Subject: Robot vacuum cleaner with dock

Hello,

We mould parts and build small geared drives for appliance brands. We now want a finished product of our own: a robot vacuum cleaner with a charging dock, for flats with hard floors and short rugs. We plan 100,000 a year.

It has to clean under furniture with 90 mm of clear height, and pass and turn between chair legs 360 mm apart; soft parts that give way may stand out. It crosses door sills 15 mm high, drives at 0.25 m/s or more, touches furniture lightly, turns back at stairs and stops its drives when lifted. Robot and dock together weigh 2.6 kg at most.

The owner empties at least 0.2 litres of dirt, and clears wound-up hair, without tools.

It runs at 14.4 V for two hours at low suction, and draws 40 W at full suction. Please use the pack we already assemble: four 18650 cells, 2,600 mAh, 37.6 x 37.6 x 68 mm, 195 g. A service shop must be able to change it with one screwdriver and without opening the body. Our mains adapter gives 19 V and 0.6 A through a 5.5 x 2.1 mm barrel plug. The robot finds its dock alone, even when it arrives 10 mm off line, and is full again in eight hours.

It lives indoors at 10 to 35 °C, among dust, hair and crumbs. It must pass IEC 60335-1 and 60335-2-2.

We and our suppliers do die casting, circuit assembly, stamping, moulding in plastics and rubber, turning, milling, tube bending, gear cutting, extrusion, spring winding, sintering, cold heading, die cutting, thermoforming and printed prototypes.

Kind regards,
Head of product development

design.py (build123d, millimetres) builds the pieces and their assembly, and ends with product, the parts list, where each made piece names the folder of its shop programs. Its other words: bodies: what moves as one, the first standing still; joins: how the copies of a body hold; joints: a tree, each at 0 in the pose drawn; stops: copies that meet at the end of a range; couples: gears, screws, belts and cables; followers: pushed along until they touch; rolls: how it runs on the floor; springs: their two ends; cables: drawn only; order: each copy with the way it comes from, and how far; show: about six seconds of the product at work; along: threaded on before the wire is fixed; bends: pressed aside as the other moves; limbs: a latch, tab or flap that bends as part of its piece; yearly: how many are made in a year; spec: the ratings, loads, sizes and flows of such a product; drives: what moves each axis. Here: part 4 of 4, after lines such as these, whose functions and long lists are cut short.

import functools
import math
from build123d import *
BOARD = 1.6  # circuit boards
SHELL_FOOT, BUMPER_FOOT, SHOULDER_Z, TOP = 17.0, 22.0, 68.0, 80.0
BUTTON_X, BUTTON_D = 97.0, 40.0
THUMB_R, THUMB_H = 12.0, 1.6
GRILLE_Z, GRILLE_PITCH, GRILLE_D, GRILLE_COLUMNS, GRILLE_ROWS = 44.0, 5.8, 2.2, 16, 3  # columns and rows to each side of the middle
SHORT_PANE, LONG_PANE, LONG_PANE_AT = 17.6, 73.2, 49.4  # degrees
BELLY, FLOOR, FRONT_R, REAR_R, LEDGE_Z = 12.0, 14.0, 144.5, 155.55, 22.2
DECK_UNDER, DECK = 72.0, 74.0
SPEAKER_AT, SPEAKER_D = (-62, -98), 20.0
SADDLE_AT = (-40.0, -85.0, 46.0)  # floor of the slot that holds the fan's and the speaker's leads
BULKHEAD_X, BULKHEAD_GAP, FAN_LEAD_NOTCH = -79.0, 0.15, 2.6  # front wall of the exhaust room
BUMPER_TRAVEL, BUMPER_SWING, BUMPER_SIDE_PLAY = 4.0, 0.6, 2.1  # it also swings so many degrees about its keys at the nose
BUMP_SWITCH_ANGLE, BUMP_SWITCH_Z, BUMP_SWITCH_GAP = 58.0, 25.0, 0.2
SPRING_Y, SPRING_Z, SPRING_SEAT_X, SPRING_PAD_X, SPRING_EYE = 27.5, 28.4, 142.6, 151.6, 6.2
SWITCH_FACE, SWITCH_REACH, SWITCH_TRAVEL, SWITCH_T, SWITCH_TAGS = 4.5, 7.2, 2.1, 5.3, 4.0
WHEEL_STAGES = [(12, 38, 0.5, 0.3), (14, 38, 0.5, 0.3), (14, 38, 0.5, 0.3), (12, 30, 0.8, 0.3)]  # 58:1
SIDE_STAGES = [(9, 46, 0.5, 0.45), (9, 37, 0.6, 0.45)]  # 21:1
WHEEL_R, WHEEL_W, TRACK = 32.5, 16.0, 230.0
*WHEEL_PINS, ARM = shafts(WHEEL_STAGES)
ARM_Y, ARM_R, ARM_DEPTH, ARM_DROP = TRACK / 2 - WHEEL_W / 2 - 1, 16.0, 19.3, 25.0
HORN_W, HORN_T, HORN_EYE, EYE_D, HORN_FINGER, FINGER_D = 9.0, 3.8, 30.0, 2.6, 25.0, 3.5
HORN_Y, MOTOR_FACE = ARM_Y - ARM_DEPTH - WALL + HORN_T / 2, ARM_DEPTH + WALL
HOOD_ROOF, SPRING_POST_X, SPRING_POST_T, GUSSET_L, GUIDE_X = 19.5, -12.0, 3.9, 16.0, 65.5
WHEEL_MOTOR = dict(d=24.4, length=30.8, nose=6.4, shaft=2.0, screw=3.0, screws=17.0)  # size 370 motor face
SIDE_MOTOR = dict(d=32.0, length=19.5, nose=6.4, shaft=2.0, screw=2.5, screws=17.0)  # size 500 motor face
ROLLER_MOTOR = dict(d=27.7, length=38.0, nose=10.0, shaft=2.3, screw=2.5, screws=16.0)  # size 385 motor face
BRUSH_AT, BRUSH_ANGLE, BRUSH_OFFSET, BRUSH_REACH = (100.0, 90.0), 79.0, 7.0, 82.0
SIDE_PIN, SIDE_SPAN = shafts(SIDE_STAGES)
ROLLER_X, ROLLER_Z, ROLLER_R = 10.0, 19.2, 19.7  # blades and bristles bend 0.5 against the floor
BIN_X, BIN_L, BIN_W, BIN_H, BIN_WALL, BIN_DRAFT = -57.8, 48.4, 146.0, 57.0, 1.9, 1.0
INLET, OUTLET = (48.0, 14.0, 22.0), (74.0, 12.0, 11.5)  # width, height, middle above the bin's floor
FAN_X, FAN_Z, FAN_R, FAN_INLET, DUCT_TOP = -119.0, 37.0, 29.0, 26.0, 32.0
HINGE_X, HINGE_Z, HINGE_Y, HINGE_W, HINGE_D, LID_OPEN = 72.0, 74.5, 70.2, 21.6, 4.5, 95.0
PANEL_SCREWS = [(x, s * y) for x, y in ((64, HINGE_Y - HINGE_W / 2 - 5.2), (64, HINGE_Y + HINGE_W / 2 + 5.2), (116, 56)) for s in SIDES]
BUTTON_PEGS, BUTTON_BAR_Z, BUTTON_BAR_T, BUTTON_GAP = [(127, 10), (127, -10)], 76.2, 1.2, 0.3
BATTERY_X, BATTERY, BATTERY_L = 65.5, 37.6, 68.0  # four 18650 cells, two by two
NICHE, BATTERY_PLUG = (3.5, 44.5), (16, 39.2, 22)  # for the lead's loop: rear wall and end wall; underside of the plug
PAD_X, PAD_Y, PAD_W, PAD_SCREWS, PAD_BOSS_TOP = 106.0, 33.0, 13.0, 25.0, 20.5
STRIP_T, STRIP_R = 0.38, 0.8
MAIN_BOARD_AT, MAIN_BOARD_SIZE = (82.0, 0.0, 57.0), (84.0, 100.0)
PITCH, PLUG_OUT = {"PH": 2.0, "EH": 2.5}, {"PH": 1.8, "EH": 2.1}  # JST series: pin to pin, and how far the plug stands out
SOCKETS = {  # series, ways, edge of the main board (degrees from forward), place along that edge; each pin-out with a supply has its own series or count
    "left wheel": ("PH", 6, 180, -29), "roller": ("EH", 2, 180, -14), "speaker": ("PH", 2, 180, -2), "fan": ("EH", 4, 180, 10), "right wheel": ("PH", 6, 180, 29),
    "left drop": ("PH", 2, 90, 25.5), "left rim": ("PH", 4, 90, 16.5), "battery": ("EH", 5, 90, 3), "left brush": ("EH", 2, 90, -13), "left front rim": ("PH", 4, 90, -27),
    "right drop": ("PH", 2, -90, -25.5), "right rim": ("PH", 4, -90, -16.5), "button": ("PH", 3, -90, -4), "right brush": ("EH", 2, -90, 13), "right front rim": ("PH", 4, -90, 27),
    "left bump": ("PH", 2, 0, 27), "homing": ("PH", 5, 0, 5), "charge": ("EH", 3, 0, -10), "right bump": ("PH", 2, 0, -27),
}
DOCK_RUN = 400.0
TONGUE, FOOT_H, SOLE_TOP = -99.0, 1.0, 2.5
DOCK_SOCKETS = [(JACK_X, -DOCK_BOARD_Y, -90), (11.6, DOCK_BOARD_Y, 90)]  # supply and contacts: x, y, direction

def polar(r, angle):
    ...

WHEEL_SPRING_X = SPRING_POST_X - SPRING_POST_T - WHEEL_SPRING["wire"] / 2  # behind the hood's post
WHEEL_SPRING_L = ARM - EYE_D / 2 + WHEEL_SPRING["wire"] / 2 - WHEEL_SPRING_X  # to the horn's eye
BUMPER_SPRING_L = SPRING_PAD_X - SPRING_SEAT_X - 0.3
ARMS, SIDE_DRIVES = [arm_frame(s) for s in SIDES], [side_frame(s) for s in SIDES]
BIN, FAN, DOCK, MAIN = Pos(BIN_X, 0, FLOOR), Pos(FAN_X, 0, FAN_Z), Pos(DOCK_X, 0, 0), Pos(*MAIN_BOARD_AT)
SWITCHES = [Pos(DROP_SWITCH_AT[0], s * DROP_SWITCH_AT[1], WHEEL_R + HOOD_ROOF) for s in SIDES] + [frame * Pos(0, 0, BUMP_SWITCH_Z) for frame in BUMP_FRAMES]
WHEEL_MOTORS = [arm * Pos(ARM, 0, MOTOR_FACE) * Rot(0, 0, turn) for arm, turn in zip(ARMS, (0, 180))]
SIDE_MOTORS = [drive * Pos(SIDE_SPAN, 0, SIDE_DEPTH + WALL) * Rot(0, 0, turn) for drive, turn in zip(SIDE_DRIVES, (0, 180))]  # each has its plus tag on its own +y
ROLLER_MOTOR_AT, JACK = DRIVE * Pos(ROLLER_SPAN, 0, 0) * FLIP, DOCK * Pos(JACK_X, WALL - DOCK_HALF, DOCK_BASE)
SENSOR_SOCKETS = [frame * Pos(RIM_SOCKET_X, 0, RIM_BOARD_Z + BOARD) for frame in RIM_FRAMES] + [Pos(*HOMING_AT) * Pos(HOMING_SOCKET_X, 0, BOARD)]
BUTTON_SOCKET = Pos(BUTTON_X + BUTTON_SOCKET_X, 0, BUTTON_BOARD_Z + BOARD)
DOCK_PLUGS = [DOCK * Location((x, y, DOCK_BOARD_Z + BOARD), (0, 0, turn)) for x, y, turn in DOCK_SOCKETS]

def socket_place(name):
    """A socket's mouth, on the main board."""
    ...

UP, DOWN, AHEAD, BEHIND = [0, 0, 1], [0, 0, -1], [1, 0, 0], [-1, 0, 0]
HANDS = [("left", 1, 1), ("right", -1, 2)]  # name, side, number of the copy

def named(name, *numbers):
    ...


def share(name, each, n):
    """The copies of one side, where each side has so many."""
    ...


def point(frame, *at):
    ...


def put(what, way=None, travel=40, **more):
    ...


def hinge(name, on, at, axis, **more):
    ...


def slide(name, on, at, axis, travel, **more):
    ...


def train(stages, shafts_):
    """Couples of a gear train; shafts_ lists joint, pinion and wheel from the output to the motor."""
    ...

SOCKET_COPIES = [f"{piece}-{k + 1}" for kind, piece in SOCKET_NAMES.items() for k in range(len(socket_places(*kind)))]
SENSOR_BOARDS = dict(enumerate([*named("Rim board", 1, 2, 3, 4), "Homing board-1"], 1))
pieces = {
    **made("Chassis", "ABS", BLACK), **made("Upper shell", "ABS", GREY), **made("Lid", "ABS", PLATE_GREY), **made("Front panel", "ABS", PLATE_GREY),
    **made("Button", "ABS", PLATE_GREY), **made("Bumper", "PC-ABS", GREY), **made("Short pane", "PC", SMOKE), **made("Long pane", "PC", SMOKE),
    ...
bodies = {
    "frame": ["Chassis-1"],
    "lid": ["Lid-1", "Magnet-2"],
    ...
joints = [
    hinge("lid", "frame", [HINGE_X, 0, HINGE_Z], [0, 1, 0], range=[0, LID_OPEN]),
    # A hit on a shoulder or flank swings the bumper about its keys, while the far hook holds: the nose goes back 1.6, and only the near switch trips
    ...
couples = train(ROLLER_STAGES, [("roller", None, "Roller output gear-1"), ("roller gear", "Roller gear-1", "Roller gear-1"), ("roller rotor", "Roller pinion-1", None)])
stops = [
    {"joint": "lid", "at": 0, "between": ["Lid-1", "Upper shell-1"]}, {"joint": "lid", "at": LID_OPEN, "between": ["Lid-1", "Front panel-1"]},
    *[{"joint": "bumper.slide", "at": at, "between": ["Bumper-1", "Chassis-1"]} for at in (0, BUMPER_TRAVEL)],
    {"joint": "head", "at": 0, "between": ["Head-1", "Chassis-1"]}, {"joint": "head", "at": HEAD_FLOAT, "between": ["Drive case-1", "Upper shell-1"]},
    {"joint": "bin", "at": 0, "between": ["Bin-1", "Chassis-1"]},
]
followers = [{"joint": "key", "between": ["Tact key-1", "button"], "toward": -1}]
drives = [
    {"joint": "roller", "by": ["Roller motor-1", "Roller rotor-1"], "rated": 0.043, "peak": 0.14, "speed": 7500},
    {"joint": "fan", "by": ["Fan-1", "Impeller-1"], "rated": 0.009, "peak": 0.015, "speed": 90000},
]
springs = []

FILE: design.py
joins = [
    ["Magnet-1", "Upper shell-1", "glue"], ["Magnet-2", "Lid-1", "glue"], ["Tact switch-1", "Button board-1", "solder"],
    *[[pane_, "Bumper-1", "weld"] for pane_ in ["Short pane-1", *named("Long pane", 1, 2)]], ["Fender-1", "Bumper-1", "glue"],
    ["Caster stem-1", "Caster fork-1", "press"], ["Caster pin-1", "Caster fork-1", "press"], ["Caster clip-1", "Caster stem-1", "snap"],
    ["Throat-1", "Chassis-1", "glue"], ["Drive bush-1", "Drive case-1", "press"], ["Roller gear pin-1", "Drive case-1", "press"], ["Roller pinion-1", "Roller rotor-1", "press"],
    # The caps drive by their squares, and the output gear and the bearing block shut them in
    ["Drive cap-1", "Roller core-1", "press"], ["Idle cap-1", "Roller core-1", "press"], ["Idle pin-1", "Idle cap-1", "press"], ["Bearing inner ring-1", "Idle pin-1", "press"],
    ["Bearing outer ring-1", "Bearing block-1", "press"], ["Guard-1", "Head-1", "snap"], ["Scraper-1", "Guard-1", "glue"],
    ["Bin cover-1", "Bin-1", "snap"], ["Bin seal-1", "Bin cover-1", "glue"], ["Inlet flap-1", "Bin-1", "glue"], ["Outlet gasket-1", "Bin-1", "glue"], ["Filter seal-1", "Pleated filter-1", "glue"], ["Exhaust foam-1", "Upper shell-1", "glue"],
    ["Battery pad-1", "Battery-1", "glue"], ["Fan ring-1", "Duct cover-1", "glue"], ["Speaker-1", "Chassis-1", "glue"], *[[lens, "Chassis-1", "glue"] for lens in share("Cliff lens", 8, 1)],
    *[[socket, "Main board-1", "solder"] for socket in SOCKET_COPIES], *[[f"Sensor socket-{n}", board, "solder"] for n, board in SENSOR_BOARDS.items()],
    ["Button socket-1", "Button board-1", "solder"], *[[socket, "Dock board-1", "solder"] for socket in named("Dock socket", 1, 2)],
    ["Dock sole-1", "Dock base-1", "weld"], ["Beacon window-1", "Dock tower-1", "glue"], ["Light pipe-1", "Dock tower-1", "glue"], ["Supply socket-1", "Dock base-1", "glue"],
    *[[foot, "Dock sole-1", "glue"] for foot in named("Dock foot", 1, 2, 3, 4)],
]
subassemblies, fitting = [], []

for hand, s, n in HANDS:
    arm, side, inward, outward = ARMS[n - 1], SIDE_DRIVES[n - 1], [0, -s, 0], [0, s, 0]
    cover, hood_, hub = (f"{hand.title()} {piece}-1" for piece in ("arm cover", "hood", "brush hub"))
    second, first = share("Wheel gear", 2, n)
    one = lambda piece: f"{piece}-{n}"
    bodies.update({
        f"{hand} arm": [one("Arm case"), cover, one("Outer bush"), one("Inner bush"), one("Wheel motor"), *share("Arm screw", 4, n), *share("Wheel gear pin", 3, n), *share("Wheel motor screw", 2, n)],
        f"{hand} wheel": [one("Wheel hub"), one("Tyre"), one("Axle"), one("Wheel output gear")],
        f"{hand} third gear": [one("Wheel third gear")], f"{hand} second gear": [second], f"{hand} first gear": [first],
        f"{hand} wheel rotor": [one("Wheel rotor"), one("Wheel pinion")],
        f"{hand} brush": [one("Side output gear"), hub, one("Brush screw"), *share("Bristle tuft", 2, n)],
        f"{hand} brush gear": [one("Side gear")], f"{hand} brush rotor": [one("Side rotor"), one("Side pinion")],
        f"{hand} drop switch": [one("Switch plunger")], f"{hand} bump switch": [f"Switch plunger-{n + 2}"],
    })
    joints += [
        hinge(f"{hand} arm", "frame", point(arm, ARM, 0, 10), [0, -1, 0], range=[0, ARM_DROP], lifted=True),
        *[hinge(f"{hand} {part}", f"{hand} arm", point(arm, x, 0, 10), [0, 1, 0]) for part, x in zip(("wheel", "third gear", "second gear", "first gear", "wheel rotor"), (0, *WHEEL_PINS, ARM))],
        *[hinge(f"{hand} {part}", "frame", point(side, x, 0, 5), [0, 0, -s]) for part, x in (("brush", 0), ("brush gear", SIDE_PIN), ("brush rotor", SIDE_SPAN))],
        slide(f"{hand} drop switch", "frame", point(SWITCHES[n - 1], 4, 0, SWITCH_T / 2), BEHIND, SWITCH_TRAVEL),
        slide(f"{hand} bump switch", "frame", point(SWITCHES[n + 1], 4, 0, SWITCH_T / 2), point(Rot(0, 0, s * BUMP_SWITCH_ANGLE), *BEHIND), SWITCH_TRAVEL),
    ]
    couples += train(WHEEL_STAGES, [(f"{hand} wheel", None, one("Wheel output gear")), (f"{hand} third gear", one("Wheel third gear"), one("Wheel third gear")),
                                    (f"{hand} second gear", second, second), (f"{hand} first gear", first, first), (f"{hand} wheel rotor", one("Wheel pinion"), None)])
    couples += train(SIDE_STAGES, [(f"{hand} brush", None, one("Side output gear")), (f"{hand} brush gear", one("Side gear"), one("Side gear")), (f"{hand} brush rotor", one("Side pinion"), None)])
    stops += [{"joint": f"{hand} arm", "at": 0, "between": [one("Arm case"), hood_]}, {"joint": f"{hand} arm", "at": ARM_DROP, "between": [cover, hood_]}]
    followers += [{"joint": f"{hand} drop switch", "between": [one("Switch plunger"), cover], "toward": -1},
                  {"joint": f"{hand} bump switch", "between": [f"Switch plunger-{n + 2}", "Bumper-1"], "toward": -1}]
    drives += [{"joint": f"{hand} wheel", "by": [one("Wheel motor"), one("Wheel rotor")], "rated": 0.15, "peak": 0.5, "speed": 510},
               {"joint": f"{hand} brush", "by": [one("Side motor"), one("Side rotor")], "rated": 0.025, "peak": 0.1, "speed": 1140}]
    springs += [
        {"copy": one("Wheel spring"), "from": ["frame", [WHEEL_SPRING_X, s * HORN_Y, WHEEL_R + HORN_EYE]], "to": [f"{hand} arm", [WHEEL_SPRING_X + WHEEL_SPRING_L, s * HORN_Y, WHEEL_R + HORN_EYE]]},
        {"copy": one("Bumper spring"), "from": ["frame", [SPRING_SEAT_X, s * SPRING_Y, SPRING_Z]], "to": ["bumper", [SPRING_SEAT_X + BUMPER_SPRING_L, s * SPRING_Y, SPRING_Z]]},
    ]
    joins += [
        [one("Tyre"), one("Wheel hub"), "overmould"], [one("Axle"), one("Wheel hub"), "press"], [one("Wheel output gear"), one("Axle"), "press"],
        [one("Outer bush"), one("Arm case"), "press"], [one("Inner bush"), cover, "press"], *[[pin, one("Arm case"), "press"] for pin in share("Wheel gear pin", 3, n)],
        [one("Wheel pinion"), one("Wheel rotor"), "press"], [one("Side pinion"), one("Side rotor"), "press"], [one("Side gear pin"), one("Side case"), "press"],
        *[[tuft, hub, "glue"] for tuft in share("Bristle tuft", 2, n)],
    ]
    along = [round(v, 4) for v in (*polar(1, s * BRUSH_ANGLE), 0)]
    subassemblies += [
        {"group": f"{hand} wheel", "steps": [put(one("Wheel hub")), put(one("Tyre"), in_place="poured"), put(one("Axle"), outward)]},  # the tyre is injection moulded over the hub
        {"group": f"{hand} cover", "steps": [put(cover), put(one("Inner bush"), outward, 20), put([one("Wheel motor"), one("Wheel rotor")], inward, 20),
                                             put(share("Wheel motor screw", 2, n), outward, 20), put(one("Wheel pinion"), outward, 10)]},
        {"group": f"{hand} arm", "steps": [
            put(one("Arm case")), put(one("Outer bush"), inward, 25), put(share("Wheel gear pin", 3, n), inward, 25), put(f"@{hand} wheel", outward, 25),
            *[put(gear, inward, 25) for gear in (one("Wheel output gear"), one("Wheel third gear"), second, first)], put(f"@{hand} cover", inward, 25), put(share("Arm screw", 4, n), inward, 50)]},
        {"group": f"{hand} side motor", "steps": [put([one("Side motor"), one("Side rotor")]), put(one("Side pinion"), DOWN, 10)]},
        {"group": f"{hand} side cover", "steps": [put(one("Side cover")), put(f"@{hand} side motor", UP, 20), put(share("Side motor screw", 2, n), DOWN, 20)]},
        {"group": f"{hand} side case", "steps": [put(one("Side case")), put(one("Side gear pin"), UP, 20)]},
        {"group": f"{hand} brush", "steps": [put(hub), put(share("Bristle tuft", 2, n)[0], along, 20), put(share("Bristle tuft", 2, n)[1], [-v for v in along], 20)]},
    ]
    fitting += [
        put(f"@{hand} arm", UP, 80), put(hood_, UP, 50), put(share("Hood screw", 3, n), UP, 50), put([one("Microswitch"), one("Switch plunger")], UP, 30), put(one("Wheel spring"), UP, 20),
        put(f"@{hand} side case", UP, 70), put(one("Side output gear"), UP, 70), put(one("Side gear"), UP, 60), put(f"@{hand} side cover", UP, 50), put(share("Side drive screw", 2, n), UP, 60),
        put(one("Bumper spring"), AHEAD, 20), put([f"Microswitch-{n + 2}", f"Switch plunger-{n + 2}"], UP, 50),
    ]

LEFT, RIGHT = [0, 1, 0], [0, -1, 0]
order = [
    *subassemblies,
    {"group": "caster", "steps": [put("Caster fork-1"), put("Caster stem-1", DOWN), put("Caster roller-1", DOWN), put("Caster pin-1", LEFT)]},
    {"group": "roller", "steps": [
        put("Roller core-1"), put(named("Roller blade", 1, 2), LEFT, 130), put(named("Bristle strip", 1, 2), LEFT, 130), put("Drive cap-1", LEFT, 15), put("Idle cap-1", RIGHT, 15), put("Idle pin-1", RIGHT, 15),
        put(["Bearing inner ring-1", "Bearing outer ring-1"], RIGHT, 10), put("Bearing block-1", RIGHT, 10)]},
    {"group": "roller motor", "steps": [put(["Roller motor-1", "Roller rotor-1"])]},
    {"group": "roller drive", "steps": [
        put("Drive case-1"), put("Drive bush-1", LEFT, 20), put("Roller gear pin-1", LEFT, 20), put("@roller motor", RIGHT, 20), put(named("Roller motor screw", 1, 2), LEFT, 20), put("Roller pinion-1", LEFT, 10),
        put("Roller output gear-1", LEFT, 20), put("Roller gear-1", LEFT, 20)]},
    {"group": "guard", "steps": [put("Guard-1"), put("Scraper-1", DOWN, 10)]},
    {"group": "head", "steps": [
        put("Head-1"), put("@roller drive", LEFT, 50), put("Drive cover-1", LEFT, 20), put(named("Drive screw", 1, 2), LEFT, 25), put("Throat-1", BEHIND, 15),
        put("@roller", path=[[0, -4.3, 0], [0, 0, -45]]), put("@guard", DOWN, 25)]},
    {"group": "main board", "steps": [put("Main board-1"), put(SOCKET_COPIES, UP, 10)]},
    {"group": "button board", "steps": [put("Button board-1"), put(["Tact switch-1", "Tact key-1"], UP, 10), put("Button socket-1", UP, 10)]},
    *[{"group": f"sensor {n}", "steps": [put(board), put(f"Sensor socket-{n}", UP, 10)]} for n, board in SENSOR_BOARDS.items()],
    {"group": "dock board", "steps": [put("Dock board-1"), put(named("Dock socket", 1, 2), UP, 10)]},
    {"group": "lid", "steps": [put("Lid-1"), put("Magnet-2", DOWN, 10)]},
    {"group": "top", "steps": [
        put("Upper shell-1"), put("Exhaust foam-1", DOWN, 60), put("Magnet-1", UP, 10), put("@button board", DOWN, 60), put(named("Button board screw", 1, 2), DOWN, 60), put("Button-1", UP, 15), put("@lid", UP, 30),
        put("Front panel-1", UP, 20), put(share("Panel screw", len(PANEL_SCREWS), 1), DOWN, 60)]},
    {"group": "bumper", "steps": [
        put("Bumper-1"), put("Short pane-1", BEHIND, 30), *[put(f"Long pane-{n}", [round(-v, 4) for v in (*polar(1, s * LONG_PANE_AT), 0)], 40) for _, s, n in HANDS],
        put("Fender-1", AHEAD, 160)]},
    {"group": "bin cover", "steps": [put("Bin cover-1"), put("Bin seal-1", DOWN, 20)]},
    {"group": "filter", "steps": [put("Pleated filter-1"), put("Filter seal-1", DOWN, 60)]},
    {"group": "bin", "steps": [
        put("Bin-1"), put("Inlet flap-1", UP, 60), put("Outlet gasket-1", BEHIND, 10), put("@filter", UP, 60), put("Foam filter-1", UP, 60), put("@bin cover", UP, 20)]},
    {"group": "battery", "steps": [put("Battery-1"), put("Battery pad-1", UP, 10)]},
    {"group": "fan", "steps": [put(["Fan-1", "Impeller-1"])]},
    {"group": "dock sole", "steps": [put("Dock sole-1"), put(named("Dock contact", 1, 2), UP, 10), put(named("Dock foot", 1, 2, 3, 4), DOWN, 10)]},
    {"group": "dock tower", "steps": [put("Dock tower-1"), put("Light pipe-1", DOWN), put("Beacon window-1", path=[[2.4, 0, 0], [0, 0, -50]])]},
    {"group": "dock", "steps": [
        put("Dock base-1"), put("@dock sole", DOWN, 20), put("Supply socket-1", UP, 50), put("@dock board", UP, 20), put(named("Dock board screw", 1, 2), UP, 20), put("@dock tower", UP, 50),
        put(named("Dock screw", 1, 2), DOWN, 60)]},
    put("Chassis-1"),
    put(share("Cliff lens", 8, 1), UP, 60), *[put(f"@sensor {n}", UP, 50) for n in (1, 2, 3, 4)], put(share("Rim board screw", 8, 1), UP, 50),
    put(named("Charge pad", 1, 2), UP, 70), put(share("Pad screw", 4, 1), UP, 70), put("Speaker-1", UP, 70),
    put("@caster", DOWN, 50), put("Caster clip-1", BEHIND, 8), put("@sensor 5", UP), put(named("Homing board screw", 1, 2), UP),
    *fitting,
    put("@head", UP, 80),
    put("Duct cover-1", UP, 50), put(share("Duct screw", 4, 1), UP, 50), put("Fan ring-1", UP), put("@fan", UP), put(named("Fan screw", 1, 2, 3), UP),
    put("@main board", UP, 20), put(share("Main board screw", 4, 1), UP, 30),
    put("@bin", UP, 70), put("@top", UP, 70), put(share("Shell screw", 6, 1), DOWN, 50),
    put("@bumper", UP, 70), put("Retaining strip-1", DOWN, 25), put(share("Strip screw", 6, 1), DOWN, 30),
    put("@battery", DOWN, 50), put("Battery door-1", DOWN, 20), put(named("Door screw", 1, 2), DOWN, 25),
    put(["@left brush"], DOWN, 15), put(["@right brush"], DOWN, 15), put(named("Brush screw", 1, 2), DOWN, 20),
    put("@dock", AHEAD, 80),
]


def lead(d, colour, *corners, body="frame", rest="frame", free=0, beside=(0, 0)):
    """A cable from a terminal on this body round the corners; its first free points are left out, as a loop of slack. beside: its place in a bundle."""
    points = [Vector(*corner) for corner in corners]
    ways = [(b - a).normalized() for a, b in zip(points, points[1:])]
    aside = Plane((0, 0, 0), z_dir=ways[0]).from_local_coords((*beside, 0))
    start, through = (body, points[0] + aside, ways[0]), []
    for corner, before, after in zip(points[1:], ways, ways[1:]):
        angle = before.get_angle(after)
        reach = (3.3 * d + aside.length) * math.tan(math.radians(angle / 2))
        through.append((rest, corner - before * reach + aside, before))
        aside = aside.rotate(Axis((0, 0, 0), before.cross(after)), angle) if angle else aside
        through.append((rest, corner + after * reach + aside, after))
    through = [start, *through[free:], (rest, points[-1] + aside, ways[-1])]
    return {"d": d, "finish": f"{colour} plastic", "through": [[on, [round(v, 2) for v in at], [round(v, 3) for v in way]] for on, at, way in through]}


def harness(d, colours, *corners, **more):
    """Wires that lie side by side in a round bundle."""
    count = len(colours)
    radius = d / 2 / math.sin(math.pi / count)
    return [lead(d, colour, *corners, beside=polar(radius, 360 * (k + 0.5) / count), **more) for k, colour in enumerate(colours)]


def into(socket, straight, pin=0):
    """The last two corners of a lead that runs straight into a JST plug; pin: half pitches from its middle."""
    place, series = (MAIN * socket_place(socket), SOCKETS[socket][0]) if isinstance(socket, str) else (socket, "PH")
    return [point(place, PLUG_OUT[series] + run, pin * PITCH[series] / 2, 2.5) for run in (straight, 0)]


WIRE, PLUG_Z = 1.2, MAIN_BOARD_AT[2] + BOARD + 2.5
COLOURS = ["red", "black", "yellow", "blue", "green", "white"]
POLES = list(zip((1, -1), COLOURS))
SADDLE_Y, SADDLE_Z, NOTCH_Z = *SADDLE_AT[1:], DECK_UNDER - FAN_LEAD_NOTCH / 2
PACK_X, PACK_Y, PACK_Z = point(Pos(BATTERY_X, 0, FLOOR), *BATTERY_PLUG)

# Rails
#   19 V 0.6 A    mains adapter > supply socket > dock board (0.75 A fuse; 5 V for beacons and lamp) > dock contacts > charge pads > "charge" socket
#                 plus is the socket's centre pin, the right contact and pad, and the red lead: pin 1 of the dock's two plugs, pin 3 of the "charge" plug
#   16.8 V 0.47 A CN3704 charger from the "charge" socket to the pack, ahead of the power switch: it needs no controller, trickles a flat pack and watches the thermistor
#   14.4 V 4 A    battery (protection board, thermistor) > "battery" socket, two pins a pole > 4 A fuse > FDS9435A power switch > power plane
#                 the button closes the switch and the controller holds it; once it lets go, the pack feeds nothing
#   5 V 2 A       AP63205, through a diode each from the power plane and from the dock: amplifier and the 3.3 V regulator
#   3.3 V 0.8 A   AMS1117 from 5 V: controller, gyroscope, radio, encoders and sensors
# Loads and inputs, each on the main board's socket of its name
#   wheel motors, 0.3 A, limited to 0.7 A, which the gears bear: a DRV8870 bridge each; Hall encoders to timer inputs; six wires each
#   roller motor, 0.7 A, cut at 2 A: AO3400A with shunt and freewheel diode; two wires
#   side brush motors, 0.1 A, 0.6 A stalled: an AO3400A each, with freewheel diodes and one shunt; two wires each
#     the left motor's plus tag (red) goes to the supply and the right motor's to its switch, so that the brushes turn opposite ways, both inward
#   fan, 1.4 A: its own driver on 14.4 V, with speed command and tachometer; four wires
#   rim sensors (cliff and wall), 35 mA pulsed by an AO3401A: two analogue inputs each; homing receivers: two timer inputs; four wires each
#   bump and wheel-drop switches: inputs to ground, two wires each; a dropped wheel or the button stops all drives; no motor has a brake
#   button: fed from the pack, to the power switch and one input, three wires; speaker, 0.5 W: PAM8302A, two wires
cables = [
    # The battery's lead hangs in a loop, so that the pack comes out through its door before it is unplugged
    *harness(1.1, ["red", "red", "white", "black", "black"], (PACK_X, PACK_Y, PACK_Z), (PACK_X, PACK_Y, FLOOR + 2.2), (PACK_X - 9.3, PACK_Y, FLOOR + 2.2),
             (PACK_X - 9.3, PACK_Y, 45), (PACK_X - 9.3, 57.5, 45), *into("battery", 5.4)),
    *harness(0.9, COLOURS[:4], point(FAN, 11.5, -5, 29.3), (FAN_X + 11.5, -62, FAN_Z + 29.3), (-92, SADDLE_Y, NOTCH_Z), (BULKHEAD_X + 5, SADDLE_Y, NOTCH_Z), (-60, SADDLE_Y, SADDLE_Z + 1.1), (-31, SADDLE_Y, SADDLE_Z + 1.1),
         (-25.5, -77, SADDLE_Z + 1.1), (17, -70, PLUG_Z), *into("fan", 20.9)),
    *harness(0.6, COLOURS[:4], point(SENSOR_SOCKETS[4], 0, 0, 6.3), point(SENSOR_SOCKETS[4], 0, 0, 10), *into("homing", 7.5)),
    *harness(0.6, COLOURS[:3], point(BUTTON_SOCKET, -2, 0, 1.45), point(BUTTON_SOCKET, -14, 0, 1.45), point(BUTTON_SOCKET, -14, -55.5, 1.45), *into("button", 3.7)),
    lead(1.4, "black", (PAD_X + 14, PAD_Y - 4.5, PAD_BOSS_TOP + STRIP_T), (PAD_X + 14, PAD_Y - 4.5, 51), (PAD_X + 14, -7.5, 51), (133, -7.5, 51), *into("charge", 6.9, 2)),
    lead(1.4, "red", (PAD_X + 14, 4.5 - PAD_Y, PAD_BOSS_TOP + STRIP_T), (PAD_X + 14, 4.5 - PAD_Y, 42), (133, -12.5, 48), *into("charge", 6.9, -2)),
]
for pin, colour in POLES:
    terminal = point(ROLLER_MOTOR_AT, 0, -pin * 10.1, ROLLER_MOTOR["length"] + 2.5)
    tab = (SPEAKER_AT[0] + 7.5, SPEAKER_AT[1] + 2.5 * pin, FLOOR + 3)
    height = SADDLE_Z + 3.7 - 0.7 * pin
    cables += [
        lead(1.4, colour, terminal, (terminal[0], 7 + 2 * pin, terminal[2]), (18, 8 + 2 * pin, 67), *into("roller", 9.9, -pin), body="head", free=2),
        lead(WIRE, colour, tab, (*tab[:2], height), (-48, SADDLE_Y, height), (-31, SADDLE_Y, height), (-25.5, -77, height), (12 - pin, -67 + pin, PLUG_Z + 1), *into("speaker", 26.2 + pin, -pin)),
        lead(1.4, colour, point(JACK, -pin, 12, 11), *into(DOCK_PLUGS[0], 7.5, -pin), body="dock", rest="dock"),
        lead(1.4, colour, point(DOCK, -7.5, -pin * PAD_Y, SOLE_TOP + STRIP_T), point(DOCK, -7.5, -pin * PAD_Y, 20 + 3 * pin), point(DOCK, DOCK_SOCKETS[1][0] + pin, 52, 24 + pin),
             *into(DOCK_PLUGS[1], 6.7, -pin), body="dock", rest="dock"),
    ]
for hand, s, n in HANDS:
    encoder = point(WHEEL_MOTORS[n - 1], 0, 10.5, WHEEL_MOTOR["length"] + 3.4)
    front, side = (point(SENSOR_SOCKETS[k], 0, 0, 6.3) for k in (n - 1, n + 1))
    cables += [
        *harness(0.8, COLOURS, encoder, (*encoder[:2], 52), (27, encoder[1], 52), *into(f"{hand} wheel", 11.2), body=f"{hand} arm", free=2),
        *harness(0.6, COLOURS[:4], front, (*front[:2], 47), (121, s * 66, PLUG_Z), *into(f"{hand} front rim", 14.2)),
        *harness(0.6, COLOURS[:4], side, (*side[:2], 50), (46, side[1], 53), (GUIDE_X, s * 114, 53), (GUIDE_X, s * 57.5, 53), *into(f"{hand} rim", 4.5)),
    ]
    for pin, colour in POLES:
        drop = point(SWITCHES[n - 1], -4.5, s * pin * SWITCH_TAGS, SWITCH_T / 2)
        bump = point(SWITCHES[n + 1], -3.8, s * pin * SWITCH_TAGS, SWITCH_T / 2 + 0.5)
        tag = point(SIDE_MOTORS[n - 1], 0, pin * 12, SIDE_MOTOR["length"] + 1.8)
        cables += [
            lead(WIRE, colour, drop, (26.5 - pin, *drop[1:]), (26.5 - pin, s * (57.5 - pin), 57), *into(f"{hand} drop", 5.7 - pin, s * pin)),
            lead(WIRE, colour, bump, (*bump[:2], 55 - pin), (78, s * 98, 55 - pin), (128, s * 63, 55 - pin), (132.5 - pin, s * 40, PLUG_Z), *into(f"{hand} bump", 6.7 - pin, s * pin)),
            lead(WIRE, colour, tag, *into(f"{hand} brush", 10.7, -s * pin)),
        ]

product = {
    "name": "Robot vacuum cleaner with charging dock",
    "yearly": 100000,
    "pieces": pieces,
    "bodies": bodies,
    "joins": joins,
    "joints": joints,
    "stops": stops,
    "couples": couples,
    "followers": followers,
    "springs": springs,
    "drives": drives,
    "limbs": [{"name": "button", "of": "Button-1", "box": [[-21, -21, 70], [23, 21, 81]], "at": [BUTTON_X + 23, 0, BUTTON_BAR_Z + 0.6], "axis": [0, -1, 0], "range": [0, 2]}],
    "bends": [["Throat-1", "Bin-1"], ["Throat-1", "Head-1"], *[[tuft, "Guard-1"] for tuft in named("Bristle tuft", 1, 2, 3, 4)]],
    "rolls": {"along": [1, 0, 0], "wheels": [["left wheel", "Tyre-1"], ["right wheel", "Tyre-2"], ["caster roller", "Caster roller-1"]]},
    "cables": cables,
    "order": order,
    "show": [
        {"move": {"roll": -120, "dock": 120}, "seconds": 1},
        {"move": {"roll": -DOCK_RUN, "dock": DOCK_RUN, "left brush": 1080, "right brush": 1080, "roller": 3600, "fan": 7200}, "seconds": 1.5, "steady": True},
        {"move": {"roll": -200, "dock": 200, "left brush": 2160, "right brush": 2160, "roller": 7200, "fan": 14400, "head": 4}, "seconds": 1.5, "steady": True},
        {"move": {"bumper.slide": BUMPER_TRAVEL, "head": 0}, "seconds": 0.3},
        {"move": {"bumper.slide": 0, "lid": LID_OPEN}, "seconds": 1},
        {"move": {"bin": 65}, "seconds": 0.8},
    ],
    "spec": {
        "size": [None, None, TOP + THUMB_H], "volts": 14.4, "watts": 40, "run_hours": 2,  # 40 W at full suction; the two hours are at low suction, 18 W
        "grams": 2300,
        "flows": [
            {"of": "air", "in": [ROLLER_X + 13, 0, 5.5], "out": [BIN_X + BIN_L / 2, 0, FLOOR + INLET[2]]},
            {"of": "air", "in": [BIN_X - BIN_L / 2, 0, FLOOR + OUTLET[2]], "out": [FAN_X - 17, -55, GRILLE_Z]},
        ],
    },
}
